**Background**
Table tennis federations buy training equipment for clubs and school halls by joint tender. Coaches want one floor-standing ball launcher with two throwing heads, so that a player meets changing balls as if from two opponents. Volunteers wheel it out of a store room, set it up behind one end of the table and put it away again.

**Goals**
- Serve 30 to 75 balls a minute, from either head in any order, at 5 to 25 m/s.
- Reach any spot on the far half of a 2,740 x 1,525 mm table whose top is 760 mm above the floor.
- Let the coach set side angle, height and spin direction of each head independently of the other.
- Keep 100 balls in circulation: catch returns across the table's full width and feed them back unaided.
- Pass an 800 mm door. Put away, it takes at most 800 x 600 mm of floor and 1,800 mm of height.

**Constraints**
- Balls: ITTF, 40 to 40.6 mm.
- Mass at most 25 kg, so that one adult can lift it over a sill.
- It must not tip on a 10 degree slope, whether put away, set up or halfway between (appliance safety standard IEC 60335-1).
- Mains 230 V through a C14 inlet, rated input 260 W. Volunteers clear jams, so no live mains part may be within reach behind anything that opens without tools.
- The control unit hangs on the table and is supplied separately; it plugs into a four-pole GX16 socket.
- Use in dry indoor halls.
- Volume: 1,500 a year.
- Tender price about EUR 1,500, which leaves about EUR 600 for parts, labour and the tools' share.

The designer's answer:

**What the hall asks of the machine**

- *Rate.* 75 balls a minute leaves 0.8 s a ball, including a change of head.
- *Aim.* The table's end stands about 550 mm ahead of the column. A head 67 mm off the middle must reach the opposite corner beside the net: atan(829 / 1,920) = 23 degrees. The far corners need 14.
- *Throw.* At 30 m/s a 2.7 g ball takes 1.2 J, so balls hardly load the motors.
- *Tipping.* With the castors trailing uphill, the tipping line passes 121 mm from a centre of mass 50 mm ahead of the column. Castors 30 mm farther in would leave 92 mm, which at 10 degrees holds a mass 92 / tan 10 = 520 mm high. That would just do with the wings folded, but with one open the machine would tip at 8.6 degrees, 520 x (tan 10 - tan 8.6) = 13 mm short. The 29 mm gained raise this to atan(tan 8.6 + 29 / 520) = 11.7 degrees, and likewise 10.0 folded to 13.1 and 10.7 spread to 13.8. This governs the base.

**Getting balls up to two heads**

1. *The store is low and the balls are pushed up.* A hopper above the heads would raise the centre of mass, and returns would still need a lift. Here the net drains into a bowl with its rim at 555 mm. The bowl holds about 6 litres, some 100 balls at 55% packing; the 620 mm rise holds 15 more.
2. *One feeder serves both heads.* Two feeders would double motor, channel and column. A 12-pocket wheel carries the balls round a U-shaped channel and pushes them up the column as a touching queue. Fifteen balls weigh 0.4 N, or 0.04 N m at 91 mm radius; the gear motor gives 1 N m.
3. *A stirrer breaks arches over the outlet.* Its TPU fingers fold at an estimated 2 N, so the two need at most 0.2 N m at 50 mm; the worm motor gives 0.5.
4. *A four-pocket rotor chooses the head.* Changing heads takes 180 degrees at 600 deg/s, 0.3 s; refilling takes one 30 degree pocket at 90 deg/s, 0.33 s. Together 0.63 s, or 95 balls a minute. Passing two catch springs costs 2 x 0.7 N x 38 mm = 0.05 N m; the stepper gives 0.25. A light beam stops the queue at the top ball, whatever the balls' size.
5. *Sprung wire coils lead to the heads.* Each has 27 turns of 2.2 mm wire and a 44.2 mm bore, and bends with the head.

**Throwing and spin**

6. *Two wheels a head, and the head rolls.* One wheel ties spin to speed. Three wheels would set any spin without rolling, but six motors at 1.8 A plus 2.1 A for the rest draw 12.9 A, 310 W, which breaks the power limit. Four draw 9.3 A, 223 W.
7. *Direct drive.* A 60 mm wheel at 16,000 rpm has a tread speed of 50 m/s. The ball slips and leaves at an estimated 30. The gap is 37 mm, adjustable from 36 to 38.
8. *The tyre is keyed as well as bonded.* At full speed its 5 mm tread pulls outward at 1,000 x 1,676² x 0.0275 x 0.005 = 0.4 MPa, so it grips 12 dovetails in a die-cast hub.

**Aiming**

9. *One motor pans both heads; the other settings are by hand.* Six more motors would not fit the price. Pan gives ±17 degrees during play, and each yoke's trim adds ±17.
10. *Pan drive.* Two heads of about 1.2 kg at 0.18 m, plus the box, make 0.09 kg m². A 17 degree move in 0.35 s needs 9.7 rad/s², or 0.9 N m, and stays just under the drive's 100 deg/s. The stepper and 5 to 1 belt give 1.0 rated and 1.4 peak. The heads' overhang of 4 N m puts 70 N on each of two 50 x 65 x 7 bearings, 57 mm apart, which is little for them.
11. *Pitch runs from 15 degrees down to 25 up.* About 0.8 kg at 75 mm needs 0.6 N m. A star grip turned with 0.7 N m clamps with about 580 N; two faces at 4.6 mm mean radius and 0.2 friction hold 1.07 N m. Trim and roll carry almost no gravity load, and thumb screws lock them.

**Standing, folding and catching**

12. *An iron chassis.* A 3 mm steel plate of the same outline weighs 2.2 kg. A 7 mm iron deck with a skirt weighs about 6.0 kg, and the extra lies under 90 mm from the floor. The mass limit allows it.
13. *Wings that fold upward.* A fixed net as wide as the table would not pass the door. Each wing turns 70 degrees on the net's frame. Spread, the wings measure about 1,920 mm and slope 11 degrees towards the drain.

**Power and leads**

14. A bought 24 V, 350 W supply covers the 12.1 A (290 W) drawn with all wheel motors at their 2.5 A limit. It sits behind the frame plate, away from the door. A screwed cover encloses the inlet, earth stud and mains lead on the door's side.
15. Leads climb inside the two steel uprights: four 4 mm wheel leads in a 14 mm bore, five thinner ones in a 12 mm bore. Free loops let the box pan and the heads move.

**Making, at 1,500 a year**

- Chassis: grey iron, sand-cast, drilled and tapped. Skirt and bosses have 2 degrees of draft.
- Frame: 3 mm steel, laser-cut, bent and welded.
- Housings: moulded ABS, flame-retardant for door, shell and mains cover. Collar, platform, lid and deck carry load and are PA6-GF30.
- Column: an extrusion, because ribs, ball guide and screw ports then come in one section.
- Barrels, roll collars and pan spindle: turned from aluminium tube, then milled.
- Motor mounts and wheel hubs: 6,000 of each, die-cast.
- Feed and separating wheels: moulded acetal.
- Yokes: 2 mm steel, laser-cut, both arms bent up.
- Net: 12 x 1 mm steel tube, bent and welded; cloth sewn flat and wrapped round the tubes.
- Bought: castors, motors, bearings, belt, supply, sensors, knobs.

**Assembly and service**

1. Bolt the column to the welded frame, then the frame to the chassis on its castors.
2. Fit earth leads, supply, inlet with cover, board, feeder and stirrer drive.
3. Add cap, neck, bowl, collar and uprights.
4. Fit the platform, then the lid with pan drive and spindle, built on the bench.
5. Add selector, socket box, motor cover, deck and the two bench-built heads.
6. Close with shell and door; hang the net frame and wings, and wrap on the cloth.

For a new belt, four screws from below free the lid with everything above it. Four screws free the selector box.

**Check against the brief**

| Target | Verdict |
|---|---|
| 30 to 75 balls/min | Met: up to 95 by the cycle times |
| 5 to 25 m/s | To be tested; 30 estimated at the top |
| Far half of the table | Met in angle: 34 degrees with trim, 23 needed. Pan alone spans the full width only over about the last 580 mm. How close behind the net a ball can land has to be worked out from speed and pitch |
| Independent settings | Missed in part: either head rolls ±90 degrees beside an upright one, but together only from -60 to 45. Trimmed 17 degrees inward together, their muzzles would meet in the middle |
| 100 balls | Met: bowl plus queue |
| Catch across 1,525 mm | Width met at 1,920, height missed: at the table's corners the wings' front tubes stand 690 + 668 x tan 11 = 820 mm high, 60 above the table top, so low returns pass underneath. The wings must hang lower or slope less. Share caught, and whether balls arch in the net's 54 mm spout, to be tested |
| 800 mm door; 800 x 600 x 1,800 mm | Met: about 700 x 485 x 1,560 |
| 25 kg | 22 estimated; to be weighed |
| 10 degree slope | Met by estimate: 11.7 with one wing open, 13.1 folded and 13.8 spread; to be tested |
| 40 to 40.6 mm balls | Met: 44 mm way, 43 in the coils' seated end turns |
| 260 W | Open: 223 W / 0.86 = 260 leaves no margin, and the 0.86 is assumed; to be measured. If it is more, a more efficient supply is needed |
| No live part in reach | Met: cover and plate shut the mains off. The plate's air slot of 24 x 80 mm is about 300 mm from the supply's terminals; the standard's test finger is 80 mm long, and the shell 31 mm behind the slot stops a hand |
| GX16 socket | Met: four poles |
| EUR 600 | Not costed; parts, labour and the tools' share must be added up before release. One feeder, one pan motor and hand settings serve it |

Other weak spots stay open. The selector's stepper is powered only while it turns, or it would overheat its ABS wall; the wall's temperature in play is still to be measured. The wheel guards pass the net's hoop by only about 3 mm; the hoop must be widened unless its bending tolerance proves smaller. There is no emergency stop; the mains switch at the rear stops everything. A risk assessment must settle whether a stop within the coach's reach has to be added.

**Crowded heads**

The model below still lacks a change here too, which holds up its release unless the buyer accepts the limits on joint roll and trim.

- *Heads.* They must stand farther apart; how far, and what that asks of the pan drive, the net's hoop and the wings folded beside them, within 600 mm of width, has to be worked out.

design.py (build123d, millimetres) builds the pieces and their assembly, and ends with product, the parts list, where each made piece names the folder of its shop programs. Its other words: bodies: what moves as one, the first standing still; joins: how the copies of a body hold; joints: a tree, each at 0 in the pose drawn; stops: copies that meet at the end of a range; couples: gears, screws, belts and cables; cables: drawn only; order: each copy with the way it comes from, and how far; show: about six seconds of the product at work; slings: cloth or cord fast to two bodies; bends: pressed aside as the other moves; carries: the load of its use; yearly: how many are made in a year; spec: the ratings, loads, sizes and flows of such a product; drives: what moves each axis; tools: tool points with their payload. Part 1 of 4:

FILE: design.py
"""Twin-head table tennis server on castors, with its catch net folded. It shoots towards -x; the column stands at x = y = 0."""

import math
from functools import cache

from build123d import *


# Mouldings and sheet
WALL, DRAFT, RIB_DRAFT, RIB = 2.5, 1, 0.5, 2.2
ROOT_R, SHUT_OFF = 1.2, 3  # radius of inside corners; lean of the edges at which a mould's halves shut on each other
SHEET, FRAME_T = 2, 3
PASSAGE = 44  # the ball's way, for ITTF balls of 40 to 40.6
BOSS, PILOT, CLEAR, COUNTERBORE = 6.5, 2.3, 3.3, 6.5  # for 2.9 tapping screws
TAP_DEPTH, LEAD_IN, SEAT_STOCK = 12, 0.5, 0.3
CLEARANCE = {3: 3.4, 4: 4.5, 5: 5.5, 6: 6.4}
STANDOFF_HOLE = 4.2  # for self-clinching M3 standoffs

# Chassis
CASTOR_D, CASTOR_W, CASTOR_H, CASTOR_TRAIL = 50, 48, 61, 19
CHASSIS_H, CHASSIS_SKIN, CHASSIS_ARCH = 25, 7, [(-182, -1), (-152, 12, 20), (-12, 12, 20), (24, -1)]
CHASSIS_SIDE = [(146, 191, 15), (132, 213, 12), (82, 213, 15), (76, 138, 60), (15, 84, 60), (-158, 84, 25), (-178, 132, 30), (-253, 132, 42)]
CASTORS = [(116, -186, 190), (116, 186, 180), (-210, -104, 175), (-210, 104, 180)]  # x, y, the way it trails
CHASSIS_SCREWS, CHASSIS_BOSS_H = [(x, y) for x in (-225, -170, 85) for y in (-22, 10)], 12
CASTOR_BOSS_D, CASTOR_THREAD, CAST_STOCK, SKIRT_EDGE = 22, 17.5, 2, 1

# Base
BASE_X0, BASE_X1, BASE_Z0, BASE_Z1 = -250, 146, CASTOR_H + CHASSIS_H, 316
BASE_R0, BASE_R1, BAND_W = 44, 14, 72
BAND_EDGE = 0.3  # the band's long edges are broken
SHELL_DEPTH, SHELL_EDGE, SHELL_GAP = 26, 9, 2
PANEL, PANEL_H = (-154, 46, 159, 270), 9
LABEL = (-49, 30, 177, 252)
GRILLE_D, GRILLE_H, GRILLE_SPOKES = 84, 71, 8
WINDOW = [(-206, 111, 2), (-83, 111, 14), (-83, 140, 14), (-199, 140, 2)]
KNOB_AT, CATCH_AT, CATCH_L = (-228, 193), (-230, 222), 60
SHELL_SCREWS = [(-225, 112), (-220, 275), (124, 108), (18, 110), (124, 300)]
SHELL_HOLE, SHELL_SLOT, SHELL_WELL = 3.6, 4.8, 7.2  # ISO 273 coarse; the two front holes, far from the others, are slots
LOUVRES = [(40 + 9 * k, 128) for k in range(7)]
HINGE_Z, HINGE_L, HINGE_LEAF, HINGE_T, HINGE_HOLES, HINGE_HOLE_AT = (180, 268), 40, 15, 1, 26, 9.5
HINGE_AT = (BASE_X1 + 2.5, -BAND_W / 2)
PLATE_Y = 25  # near face of the frame plate
INLET_Z, INLET_CUT, INLET_SCREWS = 125, (27.5, 47.5), 40  # IEC 60320 C14 inlet
SUPPLY_AT, SUPPLY, SUPPLY_HOLES, SUPPLY_FAN_X = (-8, 213), (215, 115, 30), (150, 50), -69.5
BOARD_AT, BOARD, BOARD_HOLES, STANDOFF = (90, 230), (104, 136, 1.6), (94, 126), 7
PLUGS = {**{f"wheel {k + 1}": (18 * k - 22, 41) for k in range(4)}, "supply": (-43, 49), "pan": (-24, 14), "selector": (12, 14), "feed": (-44, -16), "stirrer": (-44, -31), "fan": (-44, -44),
         "feed index": (-2, -60), "control": (44, -12), "pan home": (44, -29), "selector sensors": (44, -45)}  # on the main board
GROMMETS, GROMMET_HOLE = [(80, 112), (46, 112)], 12  # for mains and for 24 V
EARTH_AT, STUD_FLANGE, LUG_RING, LOCK_WASHER, EARTH_NUT = (98, 136), 1, 0.75, 0.5, 3.2  # weld stud ISO 13918 PT
MAINS_COVER, MAINS_COVER_H, MAINS_COVER_SCREWS = (62, BASE_X1 - FRAME_T - 0.2, 95, 157), 44, [(74, 144), (102, 108)]

# Feeder
NECK_X, FEED_Z, FEED_POCKETS, FEED_TOP = -182, 211, 12, 98
FEED_R = -NECK_X / 2
FEED_X, FEED_OUTER = -FEED_R, FEED_R + PASSAGE / 2
FEED_FLOOR, STAR_T, POCKET_D = 3, 3, 43
GUARD_SCREWS = [(s * x, y) for s in (-1, 1) for x, y in ((FEED_OUTER + 9, 76), (100, -70))]
CHANNEL_SCREWS, CHANNEL_SEAT = [(x, y) for x in (-40, 40) for y in (-40, 40)], 0.6  # raised seats keep their tips short of the supply
FEED_SENSOR_AT, FEED_MOTOR_Z, GEARBOX_OFFSET = (0, 87), 17, 7
GEARBOX_HOLES = [(-GEARBOX_OFFSET + 15.5 * math.cos(math.radians(a)), 15.5 * math.sin(math.radians(a))) for a in (60, 180, 300)]
FAN_W, FAN_T, FAN_HOLES, FAN_Z = 50, 10, 40, 60
SENSOR, SENSOR_HOLE = (18, 8, 6), 6
SHAFT_BORE = 6.02  # reamed for 6 mm shafts
FEED_HUB_D, FEED_FLANGE_D, FEED_HUB_Z, FEED_HUB_SCREW_Z, FEED_WHEEL_PCD = 18, 34, (-6.5, -STAR_T / 2, 8), 4.7, 26

# Cap, stirrer and bowl
CAP_X0, CAP_X1, CAP_W, CAP_H = -216, 122, 70, 44
CAP_TOP_SCREW, STIRRER_PORT = (-64, 20), -44
STIRRER_X, STIRRER_D, STIRRER_Z0, STIRRER_Z1, STIRRER_BOSS_D, STIRRER_BOSS_H = -120, 6, 357, 463, 31, 66
BUSH_D, BUSH_L = 8, 5  # the stirrer's plain bush
WORM_FACE, WORM_HOLES, SADDLE_T = 342.5, [(x, y) for x in (-8, 25) for y in (-9, 9)], 1.5
SADDLE_SCREWS = [(x, y) for x in (-8, 25) for y in (-26, 26)]
COUPLING_Z, COUPLING_D, COUPLING_L, COUPLING_SCREWS = 345, 16, 24, (6, 18)
BAR_Z, BAR_SCREW_Z, BAR_HUB_D, BAR_R = STIRRER_Z1 - 11, STIRRER_Z1 - 6, 13, 50
NECK_D, NECK_SPIGOT, NECK_SEAM, NECK_TOP, NECK_SCREW_Z, NECK_COLLAR_D = 50, 47, 379, 418, 389, 56
BOWL_TOP, RIM_SKIRT, RIM_OVER, RIM_SCREW_AT = 555, 11, 3.2, (-200, 549.5)
BOWL_LIP, BOWL_GATE, GATE_ROOM = 0.8, (9, 1.3), (14, 0.8)  # chamfer that clears the rim's inside corner; the gate, and the pocket in the rim over its vestige
BOWL_ROWS = [(420, -207.5, -156.5, 25.5, 25), (425, -222, -118, 40, 36), (434, -244, -84, 66, 48), (448, -270, -66, 90, 56),
             (472, -309, -57.5, 104.5, 60), (503, -339, -54, 111, 62), (535, -350, -51.5, 114.5, 62), (BOWL_TOP - BOWL_LIP, -353, -50, 116, 62)]  # z, front, rear, half width, corner

# Column, uprights and collar
COLUMN_D, COLUMN_TOP, COLUMN_PORT_R, COLUMN_TAP = 60, 688, 26, 12
COLUMN_PORTS = [(COLUMN_PORT_R * math.cos(math.radians(a)), COLUMN_PORT_R * math.sin(math.radians(a))) for a in range(45, 360, 90)]
UPRIGHTS, UPRIGHT_WALL, UPRIGHT_TOP = {"front": (75, 14), "rear": (95, 16)}, 1, 698  # x, diameter
UPRIGHT_BORES = {which: d - 2 * UPRIGHT_WALL for which, (_, d) in UPRIGHTS.items()}
COLLAR_Z, COLLAR_H, COLLAR_SCREW_Z, NET_PIN_X, NET_PIN_D = 624, 31, 644, -50, 8
COLLAR_TOP, COLLAR_BORE, COLLAR_RIBS, COLLAR_SCREWS = COLLAR_H + 20, COLUMN_D + 0.2, (0, 90, 270), (250, 290)
NET_KNOBS, LUG_T = [(-20, 641), (20, 641)], 3.6

# Platform and pan drive
PLATFORM_X0, PLATFORM_X1, PLATFORM_W, PLATFORM_RIM, LID_TOP = -45, 121, 84, 744, 760
PLATFORM_FLOOR, PLATFORM_SCREWS = 3, [(x, y) for x in (-31, 108) for y in (-30.5, 30.5)]
PLATFORM_PORTS, PLATFORM_PORT_D = [(50, -22), (50, 22)], 18
LID_DOWELS, DOWEL_IN, DOWEL_HOLE, DOWEL_PRESS, DOWEL_SLIP = [(30, -31), (30, 31)], 8, 9.5, 2.97, 3.02  # keep the two bearing seats in line
BEARING_D, BEARING_OD, BEARING_W, BEARING_Z = 50, 65, 7, (696, LID_TOP - 7)  # 6810
BEARING_SEAT, BEARING_HOUSING, END_PLAY = BEARING_D - 0.02, BEARING_OD - 0.02, 0.2  # the outer rings are pressed in, and the spindle slides into the inner ones
BELT_PITCH, BELT_W, BELT_Z, PAN_TEETH, PINION_TEETH, PAN_MOTOR_X = 2, 6, 738, 100, 20, 75.7  # GT2 belt, 280 long
PULLEY_Z, PULLEY_SCREW_Z, LIFT_STOP_D, PAN_SENSOR_AT, PAN_SENSOR_Z = 726, 730.5, 58.6, (45, 0), 722
STEPPER_W, STEPPER_L, STEPPER_HOLES, STEPPER_PILOT = 42.3, 40, 31, 22  # NEMA 17
FLANGE_T, FLANGE_D, FLANGE_FLAT, FLANGE_PCD, SPINDLE_NECK, SPINDLE_END = 6.5, 70, 26, 63, 54, 695
COVER_X0, COVER_X1, COVER_W, COVER_H = 47, 148, 72, (47, 76)
COVER_SCREWS, COVER_VENTS, COVER_LABEL = [(137, -19), (137, 19)], [58 + 5 * k for k in range(10)], (COVER_X0 + 6, COVER_X1 - 6, 9, 39)
SOCKET_BOX, SOCKET_BOX_Z, SOCKET_FLOOR, SOCKET_X = (128, 162, -30, 30), 692, 704, 145
PAN_RANGE = 17

# Selector
BOX_W, BOX_Z0, BOX_Z1, BOX_FRONT, BOX_REAR, BOX_EDGE = 200, 764, 891, 40, 31, 14
SELECTOR_Z, SELECTOR_R, HEAD_Y = 831, 38, 67
BOX_SCREWS, SELECTOR_SENSOR_AT, SELECTOR_COVER_SCREWS = [(-64, -52), (64, -52)], (0, 33), [(-49, 0), (49, 0)]
BOX_JOINT, BOX_PLATE_T, OUTLET_BEND = 16, 3, 50
LEAD_SLOT, LEAD_HOLES, LEAD_NOTCH = (10, 18, 3), [(-75, -18), (75, -18)], 88  # each passes a 5-way plug beside a lead
BEAM_AT, BEAM_TURN, BEAM_HOLE, BEAM_DEPTH, BEAM_T = (0, -19.3), 30, 8, 22.5, 4  # a rising ball cuts the beam 2.8 mm before it meets the pocket's floor
DECK_H, DECK_SCREWS = 6, [(x, y) for x in (5.5 - BOX_FRONT, BOX_REAR - 5.5) for y in (-HEAD_Y - 16, HEAD_Y + 16)]
DECK_TOP = BOX_Z1 + DECK_H

# Yokes and coils
TRIM_RANGE, TRIM_R, SOCKET_D, SOCKET_FLOOR_Z = 17, 37, 48, 4
YOKE_W, FACING = 66, [(-22, 3, 3), (27, 3, 3), (-51, 71, 4)]
COIL_WIRE, COIL_D, COIL_TURNS = 2.2, 46.4, 27
COIL_SEAT = COIL_D + COIL_WIRE - 1.2  # the end turns are twisted in, and grip
COIL_START, COIL_BENDS, COIL_END = 2, [(50, 38), (150, 37)], 24  # straight start; radius and angle of each bend; straight end
COIL_TO_PIVOT = 6  # with the coil this long, the first ball of a queue waits 42 mm before the wheels
COIL_Z = DECK_TOP + SOCKET_FLOOR_Z + COIL_WIRE / 2

# Heads
ELEVATION, PITCH_RANGE, PITCH_STOP_R = 90 - sum(a for _, a in COIL_BENDS), (-30, 10), 11
ROLL_D, ROLL_Z0, ROLL_Z1, ROLL_STEP, ROLL_LOCK_Z, ROLL_TICKS = 72, -12, 22, -4, 12, range(-45, 46, 15)
BARREL_D, BARREL_SPIGOT, BARREL_END, GROOVE_D, GROOVE_W, ROLL_STOP = 54, 52, 116, 49, 4.4, 96.6
ROLL_BORE, TICK, BARREL_START = BARREL_SPIGOT + 0.1, (29, 34), ROLL_STEP + 0.2
WHEEL_D, WHEEL_W, WHEEL_GAP, GAP_ADJUST, WHEEL_Z, TYRE_T = 60, 16, 37, 1, 75, 5  # each motor slides 1 mm in its slots, so the gap is set from 36 to 38
DOVETAILS, DOVETAIL_DEPTH, HUB_WALL, HUB_BOSS_D = 12, 4, 2.5, 11
WHEEL_X = (WHEEL_D + WHEEL_GAP) / 2
SPRING_SCREW_Z, SPRING_SEAT, SPRING_TIP_Z, SPRING_T, SPRING_W = 28, 26.5, 47, 0.3, 7
PITCH_PIN_HOLE, ROLL_PIN_HOLE = 2.98, 1.98  # reamed for pressed pins
WHEEL_SLOT, SPRING_SLOT, SPRING_FLAT = (50, 20, 4, 0), (24, 8, 3, -30), (14, 12, 3, -45)  # length, width, corner, middle from the wheels
MOUNT_Z, MOUNT_T, MOUNT_SEAT, MOUNT_SCREWS = 11, 3, 30.5, (-15, 15)
MOTOR_D, MOTOR_L, MOTOR_PILOT, MOTOR_HOLES = 36, 30, 13, 25  # the face of a size 540 can
MOTOR_SHAFT, MOTOR_FLAT, MOTOR_SHAFT_L, MOTOR_SOCKET = 4, 3.5, 28, (5, 15, 6)
HEAD_EARS, HEAD_CUT, HUB_SCREW_Z = [(-36, -12), (27, 27)], -20.5, -10.8  # the rear ear lies close to the barrel, so that it passes the net's hoop
PITCH_KNOB_NECK, PITCH_KNOB_H = 2, 8  # flat, so that it passes the net's hoop

# Net
TUBE_D, TUBE_WALL, TUBE_BEND, CLOTH, NET_PLATE_T, LEVER_T = 12, 1, 25, 1, 3, 5
HUB_X, FRONT_X, RAIL_Y, RAIL_Z = -65, -445, 80, 666
SLEEVE_BORE, SLEEVE_WRAP, SLEEVE_RISE, SLEEVE_FLAP = 11.7, 300, 2.5, 150  # drawn tight round the tube; the flap laps by a quarter turn
SLEEVE_R = SLEEVE_BORE / 2 + CLOTH
GUSSET_T, GUSSET_PITCH, GUSSET_R, GUSSET_SEAM, GUSSET_KNEE = 0.5, 1.5, (62, 632), 12, 400
GUSSET_FOLDS = (14.5, 2.5) * 3  # from upright, about the wing's axle; they open to 2 degrees more than the wing needs
GUSSET_NOTCH = (-14, 14, 250, 350, 5)  # across and along the first fold, and its corner; the head swings into it
BACK_MESH_X = HUB_X + TUBE_D / 2 - SLEEVE_R - CLOTH
WING_BACK = BACK_MESH_X - len(GUSSET_FOLDS) * GUSSET_PITCH - GUSSET_T - SLEEVE_R
WING_Y, WING_Z, WING_LEAN, WING_RANGE, LEVER_R = 95, 690, 9, 70, 45
PIVOT_SHOULDER, PIVOT_THREAD, AXLE_GAP = 4, 9, 0.1  # the shoulder is longer than the plate is thick, so that the wing stays free
WING_BOW = [(-436, 3), (-519, 883, TUBE_BEND), (-190, 788, 250), (WING_BACK, 655, 60), (WING_BACK, 3)]
WING_HEM, WING_SKIRT, WING_EDGE, FOLD_APEX = 652, -17, 21, (-178, -110)
WING_FOLDS = [(-76, 0), (-20, 0), (-16, 12), (-12.5, 2), (-9, 15), (-5, 3), (-2.5, 9), (0, 0), (55, 0)]  # angle from upright, height at the hem
SEAMS, SEAM_START, SEAM_L = (-23.5, 4), 150, 610
MESH_TAPE = [(-508, 868), (-488, 868), (-448, WING_HEM), (-472, WING_HEM)]
HOOP_SIDE = [(101, 702), (101, 756, TUBE_BEND), (182, 870, TUBE_BEND), (202, 1334, TUBE_BEND)]
OPENING, OPENING_TOP = [(160, 1040, 20), (180, 1020, 20), (180, 975, 20), (146, 940, 20), (102, 865, 20), (102, 752)], 1110  # half of the hole for the heads
MESH_HOLE, MESH_PITCH = 8, 12
SLEEVE_L = {"long": 590, "middle": 377, "short": 220, "top": 340}
DRAIN_X, DRAIN_Z, THROAT_D, SPOUT_D, SPOUT_Z, RING_D, RING_H = -197, 622, 68, 54, 552, 108, 27


# ---------------------------------------------------------------- sketches and features


def polar(radius, angle, x=0, y=0):
    return x + radius * math.cos(math.radians(angle)), y + radius * math.sin(math.radians(angle))


def grid(width, height, x=0, y=0):
    return [(x + i * width / 2, y + j * height / 2) for i in (-1, 1) for j in (-1, 1)]


def course(corners, closed=False):
    """Lines through corners (x, y), rounded where a corner is (x, y, radius)."""
    spots, ends, edges = [Vector(*c[:2]) for c in corners], [], []
    for k, corner in enumerate(corners):
        here = spots[k]
        if len(corner) < 3 or not corner[2]:
            ends.append((here, None, here))
            continue
        back, on = (spots[k - 1] - here).normalized(), (spots[(k + 1) % len(spots)] - here).normalized()
        half = math.acos(back.dot(on)) / 2
        reach, middle = corner[2] / math.tan(half), (back + on).normalized() * corner[2] * (1 / math.sin(half) - 1)
        ends.append((here + back * reach, here + middle, here + on * reach))
    for k, (start, middle, end) in enumerate(ends):
        if middle is not None:
            edges.append(Edge.make_three_point_arc(start, middle, end))
        if (closed or k < len(ends) - 1) and (ends[(k + 1) % len(ends)][0] - end).length > 1e-6:
            edges.append(Edge.make_line(end, ends[(k + 1) % len(ends)][0]))
    return edges


def upward(face):
    return face if face.normal_at().Z > 0 else -face


def outline(*corners):
    return upward(Face(Wire(course(corners, closed=True))))


def symmetric(side):
    """Corners of an outline that is mirrored about the x axis."""
    return [*side, *[(c[0], -c[1], *c[2:]) for c in reversed(side)]]


def rounded(x0, x1, y0, y1, radius=0):
    return outline((x0, y0, radius), (x1, y0, radius), (x1, y1, radius), (x0, y1, radius))


def centred(width, height, radius=0, x=0, y=0):
    return rounded(x - width / 2, x + width / 2, y - height / 2, y + height / 2, radius)


def disc(d, x=0, y=0):
    return Face(Wire.make_circle(d / 2, Plane((x, y, 0))))


def merged(first, *others):
    return upward(first.fuse(*others).clean().faces()[0])


def shifted(corners, by, closed=False):
    """The corners moved sideways, to the left of their way; the radii follow."""
    spots, out = [Vector(*c[:2]) for c in corners], []
    for k, corner in enumerate(corners):
        before = (spots[k] - spots[k - 1]).normalized() if k or closed else (spots[1] - spots[0]).normalized()
        after = (spots[(k + 1) % len(spots)] - spots[k]).normalized() if k < len(spots) - 1 or closed else before
        spot = spots[k] + Vector(0, 0, 1).cross(before + after) * (by / (1 + before.dot(after)))
        radius = max(corner[2] - by * math.copysign(1, before.cross(after).Z), 0) if len(corner) > 2 and corner[2] else 0
        out.append((spot.X, spot.Y, radius))
    return out


def inset(corners, by):
    """The outline through corners that run anticlockwise, drawn in all round."""
    return outline(*shifted(corners, by, closed=True))


def box_corners(x0, x1, y0, y1, radius):
    return [(x0, y0, radius), (x1, y0, radius), (x1, y1, radius), (x0, y1, radius)]


def strip(corners, width):
    """A band of even width about a centre line: a rib, or the section of bent sheet."""
    return outline(*shifted(corners, width / 2), *shifted(corners, -width / 2)[::-1])


def sector(inner, outer, start, end, x=0, y=0):
    arcs = [Edge.make_three_point_arc(*[polar(r, a, x, y) for a in (start, (start + end) / 2, end)]) for r in (inner, outer)]
    return upward(Face(Wire([*arcs, *[Edge.make_line(polar(inner, a, x, y), polar(outer, a, x, y)) for a in (start, end)]])))


def arc_slot(radius, width, start, end, x=0, y=0):
    return merged(sector(radius - width / 2, radius + width / 2, start, end, x, y), *[disc(width, *polar(radius, a, x, y)) for a in (start, end)])


def d_bore(d, flat):
    """The hole for a shaft with a flat towards +x."""
    return upward((disc(d) & rounded(-d, flat - d / 2, -d, d)).faces()[0])


def prism(sketch, z0, z1, draft=0, edge=0):
    """The sketch at z0, drawn to z1; draft narrows it that way, and edge rounds its far end."""
    solid = Solid.extrude(sketch, Vector(0, 0, abs(z1 - z0)))
    if draft:
        solid = solid.draft([side for side in solid.faces() if abs(side.normal_at().Z) < 0.5], Plane.XY, draft)
    if edge:
        solid = solid.fillet(edge, solid.faces().sort_by(Axis.Z)[-1].edges())
    return (solid if z1 > z0 else solid.mirror(Plane.XY)).moved(Pos(0, 0, z0))


def pad(sketch, z0, z1, draft=0, edge=0, on=Plane.XY):
    add([on * prism(s, z0, z1, draft, edge) for s in (sketch if isinstance(sketch, list) else [sketch])])


def pocket(sketch, z0, z1, draft=0, edge=0, on=Plane.XY):
    add([on * prism(s, z0, z1, draft, edge) for s in (sketch if isinstance(sketch, list) else [sketch])], mode=Mode.SUBTRACT)


def inside_corners(part, *levels):
    """The edges at which two faces of a part meet in a sharp inside corner: all, or those that lie at these heights."""
    faces, solid = {}, part.solid()
    for face in part.faces():
        for edge in face.edges():
            faces.setdefault(edge, []).append(face)

    def hollow(edge):
        spot = edge @ 0.5
        a, b = (face.normal_at(spot) for face in (faces[edge][0], faces[edge][-1]))
        return a.get_angle(b) > 10 and solid.is_inside(spot + (a - b).normalized() * 0.05)

    return [edge for edge in faces if (not levels or any(abs((edge @ 0.5).Z - z) < 1e-4 for z in levels)) and hollow(edge)]


def discs(d, spots):
    return [disc(d, *spot) for spot in spots]


def turned(*profile):
    """A body of revolution about z from corners (radius, z)."""
    return Solid.revolve(Plane.XZ * outline(*profile), 360, Axis.Z)


def lean(depth, draft=DRAFT):
    return depth * math.tan(math.radians(draft))


def long_bosses(spots, root, tip):
    """Tall screw bosses: a pilot hole at the tip, cored out from the back."""
    way = math.copysign(1, tip - root)
    pad(discs(BOSS + 2 * lean(abs(tip - root), RIB_DRAFT), spots), root, tip, RIB_DRAFT)
    pocket(discs(PILOT, spots), tip, tip - way * TAP_DEPTH)
    pocket(discs(3.6 + 2 * lean(abs(tip - root), RIB_DRAFT), spots), root - way * 4, tip - way * TAP_DEPTH, RIB_DRAFT)


def bosses(spots, root, tip):
    pad(discs(BOSS + 2 * lean(abs(tip - root), RIB_DRAFT), spots), root, tip, RIB_DRAFT)
    pocket(discs(PILOT, spots), tip, root)


def wells(spots, face, floor, bore=COUNTERBORE, hole=CLEAR, wall=2):
    """Sunk screw seats that reach from the outer face to a floor."""
    way, flare = math.copysign(1, floor - face), 2 * lean(abs(floor - face), RIB_DRAFT)
    pad(discs(bore + 2 * wall + flare, spots), face + way, floor, RIB_DRAFT)
    pocket(discs(bore + flare, spots), face - way, floor - way * WALL, RIB_DRAFT)
    pocket(discs(hole, spots), face, floor)


def bore_seat(d, mouth, floor, stock=0):
    """A seat on the z axis with a lead-in; stock is left on its wall for the mill."""
    way, r = math.copysign(1, floor - mouth), d / 2
    add(turned((0, mouth), (r + LEAD_IN, mouth), (r - stock, mouth + way * (LEAD_IN + stock)), (r - stock - (lean(abs(floor - mouth), RIB_DRAFT) if stock else 0), floor), (0, floor)), mode=Mode.SUBTRACT)


def radial(angle, z=0):
    """A plane on the z axis whose normal points outward at that angle."""
    return Plane((0, 0, z), x_dir=(0, 0, 1), z_dir=(*polar(1, angle), 0))


def along(start, end, skip):
    """A place so far along a line in the xy plane, with its z axis along the line and its x axis up."""
    way = (Vector(*end[:2]) - Vector(*start[:2])).normalized()
    return Plane(Vector(*start[:2]) + way * skip, x_dir=(0, 0, 1), z_dir=way).location


def tube(corners, d, wall):
    path = Wire(course(corners))
    section = Plane(path @ 0, z_dir=path % 0) * Face(Wire.make_circle(d / 2), [Wire.make_circle(d / 2 - wall)] if wall else [])
    return Solid.sweep(section, path)


def make_tube(d, wall, length):
    with BuildPart() as piece:
        pad(disc(d), 0, length)
        pocket(disc(d - 2 * wall), 0, length)
    return piece.part


# ---------------------------------------------------------------- chassis and base

CHASSIS = symmetric(CHASSIS_SIDE)
CHASSIS_UNDER = CHASSIS_H - CHASSIS_SKIN
CASTOR_SEATS = [castor[:2] for castor in CASTORS]
BAND_LINE = [(BASE_X0 + FRAME_T / 2, BASE_Z0), (BASE_X0 + FRAME_T / 2, BASE_Z1 - FRAME_T / 2, BASE_R0 - FRAME_T / 2),
             (BASE_X1 - FRAME_T / 2, BASE_Z1 - FRAME_T / 2, BASE_R1 - FRAME_T / 2), (BASE_X1 - FRAME_T / 2, BASE_Z0)]
PLATE_LINE = [(2 - BAND_W / 2, BASE_Z0 + FRAME_T / 2), (PLATE_Y + FRAME_T / 2, BASE_Z0 + FRAME_T / 2, 1.5 * FRAME_T), (PLATE_Y + FRAME_T / 2, BASE_Z1 - FRAME_T)]
SHELL = [(BASE_X0, BASE_Z0 + SHELL_GAP, 11), (BASE_X1, BASE_Z0 + SHELL_GAP, 11), (BASE_X1, BASE_Z1, BASE_R1), (BASE_X0, BASE_Z1, BASE_R0 + 9)]
HINGE_HEIGHTS = [z + s * HINGE_HOLES / 2 for z in HINGE_Z for s in (-1, 1)]
SUPPLY_SCREWS = grid(*SUPPLY_HOLES, *SUPPLY_AT)
BOARD_SCREWS = grid(*BOARD_HOLES, *BOARD_AT)
GRILLE_AT = (FEED_X - GEARBOX_OFFSET, FEED_Z)
FAN_SCREWS = grid(FAN_HOLES, FAN_HOLES, *GRILLE_AT)
BAND_TAPS = [CAP_TOP_SCREW, *[(STIRRER_X + x, y) for x, y in SADDLE_SCREWS]]
BAND_REAR_TAPS = [(s * INLET_SCREWS / 2, INLET_Z) for s in (-1, 1)] + [(HINGE_AT[1] + HINGE_HOLE_AT, z) for z in HINGE_HEIGHTS]
PLATE_TAPS = [*SHELL_SCREWS, *MAINS_COVER_SCREWS, *[(FEED_X + x, FEED_Z + y) for x, y in CHANNEL_SCREWS]]


def cast_boss(d, foot, edge=0):
    """A boss that hangs from the chassis' deck, with a fillet at its root."""
    under = CHASSIS_UNDER
    return turned((0, foot), (d / 2, foot, edge), (d / 2 + lean(under - foot, 2), under, 3), (d / 2 + 4, under), (d / 2 + 4, under + 1), (0, under + 1))


def make_chassis(stock=0):
    """Its iron and its width keep the machine upright on a slope of 10 degrees, with the castors trailing uphill and the wings folded, spread or one of each."""
    with BuildPart() as chassis:
        pad(outline(*CHASSIS), CHASSIS_UNDER, CHASSIS_H, 2, 6.5)
        pad(outline(*CHASSIS), CHASSIS_UNDER, 0, 2)
        pocket(inset(CHASSIS, 6), 0, CHASSIS_UNDER, 2, 3)
        pocket(outline(*CHASSIS_ARCH), -200, 200, on=Plane.XZ)
        sole = [edge for face in chassis.faces() if face.normal_at().Z < -0.5 and face.center().Z < CHASSIS_UNDER - 3 for edge in face.edges()]
        fillet([edge for edge in sole if sole.count(edge) == 1], SKIRT_EDGE)
        add([Pos(*spot) * cast_boss(CASTOR_BOSS_D, -stock) for spot in CASTOR_SEATS])
        add([Pos(*spot) * cast_boss(13, CHASSIS_H - CHASSIS_BOSS_H, SKIRT_EDGE) for spot in CHASSIS_SCREWS])
        if not stock:
            chamfer([edge for edge in chassis.edges().filter_by(GeomType.CIRCLE) if abs(edge.radius - CASTOR_BOSS_D / 2) + abs(edge.center().Z) < 1e-4], LEAD_IN)
            pocket(discs(10, CASTOR_SEATS), 0, CASTOR_THREAD)  # castor stems M10 x 15
            pocket(discs(8.5, CASTOR_SEATS), 0, CASTOR_THREAD + 2.5)
            pocket(discs(5, CHASSIS_SCREWS), 0, CHASSIS_H)
            for d, spots, foot in ((10, CASTOR_SEATS, 0), (5, CHASSIS_SCREWS, CHASSIS_H - CHASSIS_BOSS_H)):
                pocket(discs(d + 2 * LEAD_IN, spots), foot, foot + 2 * LEAD_IN, 45)
    return chassis.part


def make_frame_band(brushed=True):
    with BuildPart() as band:
        pad(strip(BAND_LINE, FRAME_T), -BAND_W / 2, BAND_W / 2, on=Plane.XZ)
        if brushed:
            chamfer([edge for side in band.faces().filter_by(Plane.XZ) for edge in side.edges() if edge.center().Z > BASE_Z0 + 1], BAND_EDGE)
        top = [disc(NECK_SPIGOT + 0.3, NECK_X), disc(PASSAGE), *discs(CLEARANCE[4], COLUMN_PORTS), *discs(3, BAND_TAPS)]
        top += [disc(d - 2 * UPRIGHT_WALL, x) for x, d in UPRIGHTS.values()] + [disc(10, STIRRER_PORT)]
        pocket(top, BASE_Z1, BASE_Z1 - 2 * FRAME_T)
        pocket([centred(*INLET_CUT, 1.5, 0, INLET_Z), *discs(3, BAND_REAR_TAPS)], BASE_X1, BASE_X1 - FRAME_T, on=Plane.YZ)
    return band.part


def make_frame_plate():
    x0, x1, z1 = BASE_X0 + FRAME_T, BASE_X1 - FRAME_T, BASE_Z1 - FRAME_T
    with BuildPart() as plate:
        pad(strip(PLATE_LINE, FRAME_T), x0, x1, on=Plane.YZ)
        add(Plane.XZ * prism(outline((x0, BASE_Z0), (x1, BASE_Z0), (x1, z1, BASE_R1 - FRAME_T), (x0, z1, BASE_R0 - FRAME_T)), -BAND_W, BAND_W), mode=Mode.INTERSECT)
        holes = [*discs(3, PLATE_TAPS), *discs(CLEARANCE[4], [CATCH_AT, *SUPPLY_SCREWS]), *discs(STANDOFF_HOLE, BOARD_SCREWS), *discs(GROMMET_HOLE, GROMMETS)]
        holes += [centred(36, 120, 12, FEED_X + s * 72, FEED_Z + 5) for s in (-1, 1)] + [centred(50, 8, 2, STIRRER_X + 8, z1)]
        holes += [centred(24, 80, 6, -226, 165)]  # lets the fan's air through to the supply
        pocket(holes, -PLATE_Y, -PLATE_Y - FRAME_T, on=Plane.XZ)
        pocket(discs(CLEARANCE[5], CHASSIS_SCREWS), BASE_Z0, BASE_Z0 + FRAME_T)
    return plate.part


def mains_cover_body(wall=0):
    """The cover, or with a wall the room inside it; its rear end is open, and the frame band shuts it."""
    x0, x1, z0, z1 = MAINS_COVER
    body = prism(inset(box_corners(x0, x1 + 20, z0, z1, 6), wall), 0, MAINS_COVER_H - wall, DRAFT, 3.5 - wall)
    return body if wall else body & prism(rounded(x0 - 20, x1, z0 - 20, z1 + 20), 0, MAINS_COVER_H, SHUT_OFF)


def make_mains_cover():  # screwed over the inlet, the earth stud and the mains lead, so that nothing live lies behind the door
    with BuildPart() as cover:
        add(mains_cover_body())
        add(mains_cover_body(2), mode=Mode.SUBTRACT)
        wells(MAINS_COVER_SCREWS, MAINS_COVER_H, 0, hole=CLEARANCE[3])
    return cover.part


def side_shell(way):
    """The silver side with its raised panel, standing out towards way along z."""
    panel = box_corners(*PANEL, 9)
    with BuildPart() as shell:
        pad(outline(*SHELL), 0, way * SHELL_DEPTH, DRAFT, SHELL_EDGE)
        pad(outline(*panel), way * (SHELL_DEPTH - 1), way * (SHELL_DEPTH + PANEL_H), 15, 4)
        fillet(inside_corners(shell.part), ROOT_R)
        pocket(inset(SHELL, WALL), 0, way * (SHELL_DEPTH - WALL), DRAFT, SHELL_EDGE - WALL)
        pocket(inset(panel, 2), way * (SHELL_DEPTH - WALL - 1), way * (SHELL_DEPTH + PANEL_H - WALL), 15, 1.5)
        fillet(shell.edges(Select.NEW), ROOT_R + WALL)
    return shell.part


def make_door(drilled=True):
    face, inside, step = SHELL_DEPTH + PANEL_H, SHELL_DEPTH - WALL, 360 / GRILLE_SPOKES
    with BuildPart() as door:
        add(side_shell(1))
        pad(disc(GRILLE_D, *GRILLE_AT), face - 1, GRILLE_H, 6, 5)
        fillet(inside_corners(door.part, face), ROOT_R)
        pocket(disc(GRILLE_D - 2 * WALL + 0.4, *GRILLE_AT), face - WALL - 1, GRILLE_H - WALL, 6, 2.5)
        fillet(door.edges(Select.NEW), ROOT_R + WALL)
        pocket([sector(r0, r1, k * step + gap, (k + 1) * step - gap, *GRILLE_AT) for k in range(GRILLE_SPOKES) for r0, r1, gap in ((7, 17, 11), (20.5, 24, 7))], GRILLE_H, GRILLE_H - WALL)
        pocket(rounded(*LABEL, 1), face, face - 0.4)
        pad(inset(WINDOW, -4), SHELL_DEPTH - 0.5, SHELL_DEPTH + 1.5, 25)
        pocket(outline(*WINDOW), SHELL_DEPTH + 1.5, inside, 5)
        pocket(disc(CLEAR, *KNOB_AT), SHELL_DEPTH, inside)
        bosses(FAN_SCREWS, GRILLE_H - WALL, FAN_Z)
        pad(disc(14.4, *CATCH_AT), inside + 0.5, CATCH_L - PLATE_Y - BAND_W / 2 + 0.1, RIB_DRAFT)  # holds the magnet
        pocket(disc(8.4, *CATCH_AT), CATCH_L - PLATE_Y - BAND_W / 2, inside, RIB_DRAFT)
        pocket(disc(10.1, *CATCH_AT), CATCH_L - PLATE_Y - BAND_W / 2, CATCH_L - PLATE_Y - BAND_W / 2 + 3)
        if drilled:
            pocket([disc(CLEARANCE[3], z, HINGE_HOLE_AT) for z in HINGE_HEIGHTS], BASE_X1 + 1, BASE_X1 - 5, on=Plane.YZ)
    return door.part


def make_far_shell():
    seat = BAND_W / 2 - PLATE_Y - FRAME_T
    with BuildPart() as shell:
        add(side_shell(-1))
        wells(SHELL_SCREWS, -SHELL_DEPTH, seat, bore=SHELL_WELL, hole=SHELL_HOLE)
        pocket([centred(SHELL_SLOT, SHELL_HOLE, SHELL_HOLE / 2 - 0.05, *spot) for spot in SHELL_SCREWS[:2]], seat - WALL, seat)
        pocket([centred(3.5, 40, 1.5, *spot) for spot in LOUVRES], -SHELL_DEPTH, WALL - SHELL_DEPTH)
        grille = [sector(r, r + 4, a + 100 / r, a + 90 - 100 / r, SUPPLY_AT[0] + SUPPLY_FAN_X, SUPPLY_AT[1]) for r in range(8, 30, 7) for a in range(0, 360, 90)]
        pocket(grille, -SHELL_DEPTH - PANEL_H, WALL - SHELL_DEPTH - PANEL_H)  # over the supply's fan
    return shell.part


def make_window():
    with BuildPart() as pane:
        pad(inset(WINDOW, -5), 0, 2)
    return pane.part


def make_door_knob():
    with BuildPart() as knob:
        pad(disc(19), 0, 12, 3, 3.5)
        pocket(disc(14.6), 0, 9.8, 3, 1.3)
        bosses([(0, 0)], 10, 0)
    return knob.part


# ---------------------------------------------------------------- feeder

FEED_WHEEL_SCREWS = [polar(FEED_WHEEL_PCD / 2, a) for a in (60, 180, 300)]
FEED_END = FEED_TOP - 1.5  # of wall and rails
FEED_RAILS = [rounded(s * (FEED_R - 21.3) - 1.3, s * (FEED_R - 21.3) + 1.3, -5, FEED_END) for s in (-1, 1)]  # peel the balls off the wheel


def feed_face():
    wide = FEED_OUTER + 3 + ROOT_R
    return merged(outline((wide, FEED_TOP), (-wide, FEED_TOP), (-wide, -wide, wide), (wide, -wide, wide)), *discs(14, GUARD_SCREWS))


def make_feed_channel():
    half, middle = PASSAGE / 2, FEED_OUTER + 1.4
    with BuildPart() as channel:
        pad(feed_face(), -half, -half - FEED_FLOOR)
        pad(strip([(-middle, FEED_END), (-middle, -middle, middle), (middle, -middle, middle), (middle, FEED_END)], 2.8), -half, half, RIB_DRAFT)
        pad(FEED_RAILS, -half, -STAR_T - 3, RIB_DRAFT)
        long_bosses(GUARD_SCREWS, -half, 0)
        fillet(inside_corners(channel.part, -half), ROOT_R)
        bosses([(FEED_SENSOR_AT[0] + SENSOR_HOLE, FEED_SENSOR_AT[1])], -half, -13)
        heads = [(x - FEED_X, z - FEED_Z) for x, z in SUPPLY_SCREWS[:2]]  # of the supply's screws
        pad(discs(8, CHANNEL_SCREWS), -half, CHANNEL_SEAT - half)
        pocket(discs(CLEARANCE[3], CHANNEL_SCREWS) + discs(10, heads), CHANNEL_SEAT - half, -half - FEED_FLOOR)
    return channel.part


def make_feed_guard():
    half = PASSAGE / 2
    with BuildPart() as guard:
        pad(feed_face(), half, half + FEED_FLOOR)
        pad(FEED_RAILS, half, STAR_T + 3, RIB_DRAFT)
        pad(disc(47, -GEARBOX_OFFSET), half, FEED_MOTOR_Z - WALL, 3)
        pocket(disc(42, -GEARBOX_OFFSET), half + FEED_FLOOR, FEED_MOTOR_Z, 3)
        fillet(inside_corners(guard.part), ROOT_R)
        pocket([disc(12.3), *discs(CLEARANCE[3], GEARBOX_HOLES)], FEED_MOTOR_Z, FEED_MOTOR_Z - WALL)
        wells(GUARD_SCREWS, half + FEED_FLOOR, 0)
    return guard.part


def star(pitch_r, tip_r, pockets):
    return upward(disc(2 * tip_r).cut(*[disc(POCKET_D, *polar(pitch_r, (k + 0.5) * 360 / pockets)) for k in range(pockets)]).faces()[0])


def make_delivery_wheel():
    with BuildPart() as wheel:
        pad(star(FEED_R, FEED_R + 5, FEED_POCKETS), -STAR_T / 2, STAR_T / 2)
        pad([strip([polar(12, a), polar(62, a)], RIB) for a in range(30, 360, 60)], STAR_T / 2, STAR_T / 2 + 3)
        pocket([disc(FEED_HUB_D + 0.2), *discs(CLEARANCE[3], FEED_WHEEL_SCREWS), *[disc(22, *polar(46, a)) for a in range(0, 360, 60)]], -STAR_T / 2, STAR_T / 2)
    return wheel.part


def make_feed_hub():
    back, seat, end = FEED_HUB_Z
    flange, boss, bore = FEED_FLANGE_D / 2, FEED_HUB_D / 2, SHAFT_BORE / 2
    with BuildPart() as hub:
        add(turned((bore, back), (flange - 0.5, back), (flange, back + 0.5), (flange, seat), (boss, seat), (boss, end - 0.5), (boss - 0.5, end), (bore, end)))
        pocket(discs(3, FEED_WHEEL_SCREWS), back, seat)
        pocket(disc(4, FEED_HUB_SCREW_Z), 0, FEED_HUB_D, on=radial(0))  # set screw on the flat of the 6 mm D shaft
    return hub.part


# ---------------------------------------------------------------- cap, stirrer and bowl

CAP = [(CAP_X0, -CAP_W / 2, CAP_W / 2 - 0.5), (CAP_X1 - 12, -CAP_W / 2, 8), (CAP_X1, 14 - CAP_W / 2, 8), (CAP_X1, CAP_W / 2 - 14, 8), (CAP_X1 - 12, CAP_W / 2, 8), (CAP_X0, CAP_W / 2, CAP_W / 2 - 0.5)]
SADDLE_LINE = [(-31, BASE_Z1 + SADDLE_T / 2), (-18, BASE_Z1 + SADDLE_T / 2, 1.5 * SADDLE_T), (-18, WORM_FACE + SADDLE_T / 2, 1.5 * SADDLE_T),
               (18, WORM_FACE + SADDLE_T / 2, 1.5 * SADDLE_T), (18, BASE_Z1 + SADDLE_T / 2, 1.5 * SADDLE_T), (31, BASE_Z1 + SADDLE_T / 2)]
BOWL_RIM = box_corners(*BOWL_ROWS[-1][1:3], -BOWL_ROWS[-1][3], *BOWL_ROWS[-1][3:])
RIM_FACE = BOWL_ROWS[-1][3] + RIM_OVER - lean(RIM_SCREW_AT[1] - BOWL_TOP + RIM_SKIRT - 2.5, 2)  # where the heads of the rim's screws bear
RIM_NUT = BOWL_ROWS[-1][3] - 3.4  # and their nuts, inside the bowl and under the rim's lip


def make_cap():
    under, (x, d) = CAP_H - WALL, UPRIGHTS["rear"]
    with BuildPart() as cap:
        pad(outline(*CAP), 0, CAP_H, DRAFT, 3)
        pad(disc(STIRRER_BOSS_D, STIRRER_X), CAP_H, STIRRER_BOSS_H, 2, 3)
        pad(disc(24, x), CAP_H, CAP_H + 5, 2, 2)
        fillet(inside_corners(cap.part), ROOT_R)
        pocket(inset(CAP, WALL), 0, under, DRAFT, 1)
        pocket(disc(STIRRER_BOSS_D - 2 * WALL, STIRRER_X), under, STIRRER_BOSS_H - WALL, 2, 1)
        pad(disc(NECK_D + 4.7, NECK_X), under, under - 3)
        wells([CAP_TOP_SCREW], CAP_H, 0)
        pocket(disc(NECK_D + 0.2, NECK_X), CAP_H, under - 3, RIB_DRAFT)
        pocket([disc(d + 0.25, x) for x, d in UPRIGHTS.values()], CAP_H + 5, under, RIB_DRAFT)
        pad(disc(BUSH_D + 4.5, STIRRER_X), STIRRER_BOSS_H - WALL, STIRRER_BOSS_H - BUSH_L, DRAFT)
        pocket([disc(COLUMN_D + 0.4), disc(BUSH_D - 0.04, STIRRER_X)], under, STIRRER_BOSS_H)
    return cap.part


def make_stirrer_saddle():
    with BuildPart() as saddle:
        pad(strip(SADDLE_LINE, SADDLE_T), -16, 33, on=Plane.YZ)
        pocket([disc(11), *discs(CLEARANCE[3], WORM_HOLES + SADDLE_SCREWS)], BASE_Z1, WORM_FACE + SADDLE_T)
    return saddle.part


def make_coupling():
    with BuildPart() as coupling:
        pad(disc(COUPLING_D), 0, COUPLING_L)
        chamfer(coupling.edges().filter_by(GeomType.CIRCLE), 0.5)
        pocket(disc(SHAFT_BORE), 0, COUPLING_L)
        pocket([disc(4, z) for z in COUPLING_SCREWS], 0, 9, on=radial(0))
    return coupling.part


def make_stirrer_shaft():
    with BuildPart() as shaft:
        pad(disc(STIRRER_D), 0, STIRRER_Z1 - STIRRER_Z0)
        chamfer(shaft.edges().filter_by(GeomType.CIRCLE), 0.4)
        pocket(disc(3), -STIRRER_D, STIRRER_D, on=radial(90, BAR_SCREW_Z - STIRRER_Z0))
    return shaft.part


def make_stirring_bar():
    """Two springy fingers, which brush the balls over the outlet and fold back at 2 N before a trapped one. The shaft lies along y."""
    with BuildPart() as bar:
        pad(disc(BAR_HUB_D), 0, -14, edge=2, on=Plane.XZ)
        for s in (-1, 1):
            pad(outline((-BAR_R, 0, 1.5), (BAR_R, 0, 1.5), (BAR_R, 6, 2.5), (0, 9), (-BAR_R, 6, 2.5)), 0, 2 * s)
        pocket(disc(STIRRER_D), 0, BAR_Z - STIRRER_Z1, on=Plane.XZ)
        pocket(disc(3.1, 0, BAR_SCREW_Z - BAR_Z), -BAR_HUB_D, BAR_HUB_D)
    return bar.part


def make_neck():
    bore, spigot, top = PASSAGE / 2, NECK_SPIGOT / 2, NECK_TOP - BASE_Z1
    with BuildPart() as neck:
        add(turned((bore, -FRAME_T), (spigot - 0.4, -FRAME_T), (spigot, 0.4 - FRAME_T), (spigot, 0), (NECK_D / 2, 0), (NECK_D / 2, top), (bore, top)))
        pocket(disc(3), 0, NECK_D, on=radial(-60, NECK_SCREW_Z - BASE_Z1))
    return neck.part


def bowl_body(wall):
    """The bowl's outside about its neck, or with a wall the room inside it."""
    rows = [(z + wall, box_corners(x0 - NECK_X, x1 - NECK_X, -half, half, r)) for z, x0, x1, half, r in BOWL_ROWS]
    return Solid.make_loft([Pos(0, 0, z) * inset(corners, wall).outer_wire() for z, corners in rows])


def make_bowl(drilled=True):
    root = BOWL_ROWS[0][0]
    with BuildPart() as bowl:
        add(bowl_body(0))
        pad(Pos(-NECK_X, 0) * outline(*BOWL_RIM), BOWL_TOP - BOWL_LIP, BOWL_TOP, 45)
        pad(disc(NECK_COLLAR_D + 2 * lean(root + 4 - NECK_SCREW_Z, RIB_DRAFT)), root + 4, NECK_SEAM, RIB_DRAFT)
        fillet(inside_corners(bowl.part), ROOT_R)
        add(bowl_body(2.2), mode=Mode.SUBTRACT)
        pocket(disc(PASSAGE + 1), root + 5, NECK_TOP, RIB_DRAFT)
        pocket(disc(NECK_D + 0.9), NECK_SEAM, NECK_TOP, RIB_DRAFT)
        pad(disc(13, STIRRER_X - NECK_X), root + 6, root + 18, DRAFT)
        pocket(disc(STIRRER_D + 2.5, STIRRER_X - NECK_X), root, root + 18, RIB_DRAFT)
        if drilled:
            pocket(disc(CLEARANCE[3]), 0, NECK_D, on=radial(-60, NECK_SCREW_Z))
            pocket(disc(CLEARANCE[3], RIM_SCREW_AT[0] - NECK_X, RIM_SCREW_AT[1]), -2 * BOWL_ROWS[-1][3], 2 * BOWL_ROWS[-1][3], on=Plane.XZ)
    return bowl.part


def make_bowl_rim(drilled=True):
    with BuildPart() as rim:
        pad(inset(BOWL_RIM, -RIM_OVER), -RIM_SKIRT, WALL, 2, 3)
        pad(upward((rounded(BOWL_ROWS[-1][2], -20, -17, 17, 2) - disc(COLUMN_D + 0.4)).faces()[0]), -RIM_SKIRT, WALL - RIM_SKIRT)  # fork that steadies the bowl on the column
        pocket(inset(BOWL_RIM, -0.6), -RIM_SKIRT, 0, 2, ROOT_R)
        pocket(centred(2 * (0.6 + GATE_ROOM[1]), GATE_ROOM[0], 1.3, BOWL_ROWS[-1][2]), -RIM_SKIRT, 0, 2, 0.8)
        pocket(inset(BOWL_RIM, 9), WALL, 0, 10)
        if drilled:
            pocket(disc(CLEARANCE[3], RIM_SCREW_AT[0], RIM_SCREW_AT[1] - BOWL_TOP), -2 * BOWL_ROWS[-1][3], 2 * BOWL_ROWS[-1][3], on=Plane.XZ)
    return rim.part


# ---------------------------------------------------------------- column and platform

PLATFORM = [(PLATFORM_X0, -PLATFORM_W / 2, 14), (PLATFORM_X1, -PLATFORM_W / 2, 10), (PLATFORM_X1, PLATFORM_W / 2, 10), (PLATFORM_X0, PLATFORM_W / 2, 14)]
LID = symmetric([(SOCKET_BOX[1], SOCKET_BOX[3], 4), (PLATFORM_X1, SOCKET_BOX[3], 1), (PLATFORM_X1, PLATFORM_W / 2, 10), (PLATFORM_X0, PLATFORM_W / 2, 14)])
PAN_MOTOR_SCREWS = grid(STEPPER_HOLES, STEPPER_HOLES, PAN_MOTOR_X)
FLANGE_SCREWS = [polar(FLANGE_PCD / 2, a) for a in (50, 130, 230, 310)]
COVER_TOP = box_corners(COVER_X0 + 3, 118, -27, 27, 6)


def column_section():
    """An extrusion with six ribs that guide the ball: four hold screw ports, and two take the collar's screws."""
    bore = disc(COLUMN_D - 4).cut(*discs(2 * (COLUMN_PORT_R - PASSAGE / 2), [*COLUMN_PORTS, *[polar(COLUMN_PORT_R, a) for a in COLLAR_SCREWS]])).faces()[0]
    bore = bore.fillet_2d(1, [v for v in bore.vertices() if abs(v.Y) > 1])
    return Face(disc(COLUMN_D).outer_wire(), [bore.outer_wire(), *[hole.outer_wire() for hole in discs(3.3, COLUMN_PORTS)]])


def make_column():
    length = COLUMN_TOP - BASE_Z1
    with BuildPart() as column:
        pad(column_section(), 0, length)
        pocket(discs(4, COLUMN_PORTS), 0, COLUMN_TAP)
        pocket(discs(4, COLUMN_PORTS), length, length - COLUMN_TAP)
        for angle in COLLAR_SCREWS:
            pocket(disc(PILOT), 0, COLUMN_D, on=radial(angle, COLLAR_SCREW_Z - BASE_Z1))
    return column.part


def make_upright(which):
    return make_tube(UPRIGHTS[which][1], UPRIGHT_WALL, UPRIGHT_TOP - BASE_Z1)

def make_collar(stock=0):
    with BuildPart() as collar:
        add(turned((0, 0), (34.15, 0), (33.55, COLLAR_H), (COLLAR_BORE / 2 + 1.5, COLLAR_TOP), (0, COLLAR_TOP)))
        bore_seat(COLLAR_BORE, 0, COLLAR_TOP, stock)
        pad([strip([polar(32, a), polar(38, a)], 4) for a in COLLAR_RIBS], 0, COLLAR_H - 2, DRAFT, 1)
        pad([*[rounded(HUB_X + 1, -31.5, y - 1.8, y + 1.8) for y in (-7.5, 7.5)], rounded(HUB_X, HUB_X + LUG_T, -27, 27, 1), disc(NET_PIN_D + 7, NET_PIN_X)], 0, COLLAR_H, RIB_DRAFT)  # lug for the net
        fillet(inside_corners(collar.part, COLLAR_H / 2), ROOT_R)
        pocket(disc(NET_PIN_D + 0.6, NET_PIN_X), COLLAR_H, 0, RIB_DRAFT)
        if not stock:
            for angle in COLLAR_SCREWS:
                pocket(disc(CLEAR), 0, COLUMN_D, on=radial(angle, COLLAR_SCREW_Z - COLLAR_Z))
            pocket([disc(CLEARANCE[5], y, z - COLLAR_Z) for y, z in NET_KNOBS], HUB_X, HUB_X + LUG_T, on=Plane.YZ)
    return collar.part


def make_platform(stock=0):
    rim, floor, seat = PLATFORM_RIM - COLUMN_TOP, PLATFORM_FLOOR, BEARING_Z[0] - COLUMN_TOP
    stop, mouth, relief = UPRIGHT_TOP - COLUMN_TOP, COLUMN_D / 2 + 0.2, 0.7
    root = mouth - lean(10 + relief, RIB_DRAFT)
    with BuildPart() as platform:
        pad(outline(*PLATFORM), rim, 0, DRAFT, 7)
        pocket(inset(PLATFORM, 2.8), rim, floor, DRAFT, 4)
        pad(disc(COLUMN_D + 5.6), 0, -10, DRAFT)
        pad(disc(BEARING_OD + 5), floor, seat + BEARING_W, RIB_DRAFT)
        pad([disc(d + 5.2, x) for x, d in UPRIGHTS.values()], floor, stop + WALL, RIB_DRAFT)
        fillet(inside_corners(platform.part), ROOT_R)
        add(turned((0, -10), (mouth, -10), (root, relief, relief), (root - 2 * relief - 0.1, relief, relief - 0.1), (root - 2 * relief - 0.2, 0), (0, 0)), mode=Mode.SUBTRACT)  # the column's socket, with a round relief for its edge
        bore_seat(BEARING_HOUSING, seat + BEARING_W, seat, stock)
        pocket(disc(BEARING_OD - 3), seat, floor, DRAFT, 0.8)
        pocket([disc(d + 0.45, x) for x, d in UPRIGHTS.values()], 0, stop, RIB_DRAFT)
        pocket([disc(d - 2 * UPRIGHT_WALL, x) for x, d in UPRIGHTS.values()], stop, stop + WALL)
        wells(PLATFORM_SCREWS, 0, rim)  # screwed from below, so that lid, spindle and heads lift off as one to change the belt
        long_bosses([(PAN_SENSOR_AT[0] + SENSOR_HOLE, PAN_SENSOR_AT[1])], floor, PAN_SENSOR_Z - COLUMN_TOP)
        long_bosses(LID_DOWELS, floor, rim)
        fillet([edge for edge in inside_corners(platform.part) if floor / 2 < (edge @ 0.5).Z < seat - 1], ROOT_R)
        if not stock:
            pocket(discs(DOWEL_PRESS, LID_DOWELS), rim, rim - DOWEL_HOLE)
        pocket([disc(PASSAGE), *discs(CLEARANCE[4], COLUMN_PORTS), *discs(PLATFORM_PORT_D, PLATFORM_PORTS)], 0, floor)
    return platform.part


def make_platform_lid(stock=0):
    top, seat = LID_TOP - PLATFORM_RIM, BEARING_Z[1] - PLATFORM_RIM
    under, stop = top - 3, BELT_Z + BELT_W + 1 - PLATFORM_RIM
    with BuildPart() as lid:
        pad(outline(*LID), 0, top, DRAFT, 0)
        pocket(inset(LID, 2.8), 0, under, DRAFT, 0.9)
        pad(disc(BEARING_OD + 5.4), under, seat - WALL, RIB_DRAFT)
        pad(disc(LIFT_STOP_D + 2 * WALL), seat - WALL, stop, RIB_DRAFT)  # 0.5 above the pulley, which meets it if the machine is lifted by its heads
        fillet(inside_corners(lid.part), ROOT_R)
        bore_seat(BEARING_HOUSING, top, seat, stock)  # its shoulder bears the weight of box and heads
        pocket(disc(BEARING_OD - 3.4), seat, seat - 0.5)
        pocket(disc(LIFT_STOP_D), seat, stop, RIB_DRAFT)
        holes = [centred(STEPPER_PILOT + 2.2, STEPPER_PILOT + 0.2, 11, PAN_MOTOR_X), disc(10, 108)]
        holes += [centred(5.4, 3.4, 1.6, *spot) for spot in PAN_MOTOR_SCREWS]  # slots to tension the belt
        pocket(holes + discs(CLEAR, COVER_SCREWS), under, top)
        bosses(PLATFORM_SCREWS, under, 0)
        pad(discs(BOSS + 0.3, LID_DOWELS), under, 0, RIB_DRAFT)
        fillet([edge for edge in inside_corners(lid.part, under) if edge.radius > PILOT], 0.9)
        pocket(discs(2.7, LID_DOWELS), 0, under, DRAFT)
        if not stock:
            pocket(discs(DOWEL_SLIP, LID_DOWELS), 0, DOWEL_HOLE)
    return lid.part


def make_pan_spindle():
    bore, seat, end, top = PASSAGE / 2, BEARING_SEAT / 2, SPINDLE_END, BOX_Z0 + FLANGE_T
    with BuildPart() as spindle:
        add(turned((bore, end), (seat - 1, end), (seat, end + 1), (seat, LID_TOP), (SPINDLE_NECK / 2, LID_TOP), (SPINDLE_NECK / 2, BOX_Z0), (FLANGE_D / 2, BOX_Z0), (FLANGE_D / 2, top), (bore, top)))
        pocket([rounded(s * FLANGE_FLAT, s * FLANGE_D, -FLANGE_D, FLANGE_D) for s in (-1, 1)], top, LID_TOP)
        pocket(discs(3, FLANGE_SCREWS), BOX_Z0, top)
        pocket(disc(3), 0, BEARING_D, on=radial(180, PULLEY_SCREW_Z))
    return spindle.part


def make_box_plate(drilled=True):  # screwed under the spindle's flange and under both halves of the selector box
    with BuildPart() as plate:
        pad(rounded(-BOX_FRONT, BOX_REAR, -BOX_W / 2, BOX_W / 2, BOX_EDGE), 0, BOX_PLATE_T)
        notches = [centred(LEAD_SLOT[1] + 10, 40, 6, 0, s * (LEAD_NOTCH + 10)) for s in (-1, 1)]  # keep the metal 5 mm from the leads' slots in the box
        pocket([disc(SPINDLE_NECK + 0.3), *notches, *discs(CLEARANCE[3], DECK_SCREWS)], 0, BOX_PLATE_T)
        if drilled:
            with Locations(*[Pos(*spot) * Rot(180, 0, 0) for spot in FLANGE_SCREWS]):
                CounterSinkHole(CLEARANCE[3] / 2, 3.36, counter_sink_angle=90)
    return plate.part


def pulley_radius(teeth):
    return teeth * BELT_PITCH / 2 / math.pi - 0.254


def pulley_face(teeth):
    return upward(disc(2 * pulley_radius(teeth)).cut(*[disc(1.2, *polar(pulley_radius(teeth) - 0.15, (k + 0.5) * 360 / teeth)) for k in range(teeth)]).faces()[0])


def make_pan_pulley(drilled=True):
    flange, top, hub, end = BELT_Z - 0.5, BELT_Z + BELT_W + 0.5, BEARING_D + 4.8, BEARING_Z[1] - END_PLAY
    with BuildPart() as pulley:
        pad(pulley_face(PAN_TEETH), flange, top)
        pad(merged(disc(67), rounded(30, PAN_SENSOR_AT[0] + 3, -4, 4, 1)), flange, flange - 2, DRAFT)  # flange with the home flag
        pad(disc(hub), flange - 2, PULLEY_Z, DRAFT)
        pad(disc(hub), top, end, DRAFT)  # keeps the spindle from lifting out of the upper bearing
        add(turned((hub / 2, top), (hub / 2 + 0.2, flange), (hub / 2 + 1.7, flange), (hub / 2 + 1.9, top)), mode=Mode.SUBTRACT)
        add(turned((0, PULLEY_Z), (BEARING_D / 2 + 0.4, PULLEY_Z), (BEARING_D / 2 + 0.2, flange), (BEARING_D / 2 + 0.4, end), (0, end)), mode=Mode.SUBTRACT)
        if drilled:
            pocket(disc(CLEARANCE[3]), 0, BEARING_D, on=radial(180, PULLEY_SCREW_Z))
    return pulley.part


def cover_loft():
    """The room under the motor cover's upper step."""
    return prism(inset(COVER_TOP, 2.1), COVER_H[0] - 3, COVER_H[1] - 2.2, 2, 1.8)


def make_motor_cover():
    lower = box_corners(COVER_X0, COVER_X1, -COVER_W / 2, COVER_W / 2, 5)
    with BuildPart() as cover:
        pad(inset(lower, -2), 0, 3)
        pad(outline(*lower), 0, COVER_H[0], 1.5, 2.5)
        pad(outline(*COVER_TOP), COVER_H[0] - 1, COVER_H[1], 2, 4)
        fillet(inside_corners(cover.part), ROOT_R)
        pocket(inset(lower, 2.2), 0, COVER_H[0] - 2.2, 1.5, ROOT_R)
        add(cover_loft(), mode=Mode.SUBTRACT)
        wells(COVER_SCREWS, COVER_H[0], 0)
        pocket([centred(2.4, 20, 1, x, COVER_H[0] + 13) for x in COVER_VENTS], -COVER_W, COVER_W, on=Plane.XZ)
        for s in (-1, 1):
            pocket(rounded(*COVER_LABEL, 1), s * (COVER_W / 2 - 1.2), s * COVER_W, on=Plane.XZ)
    return cover.part
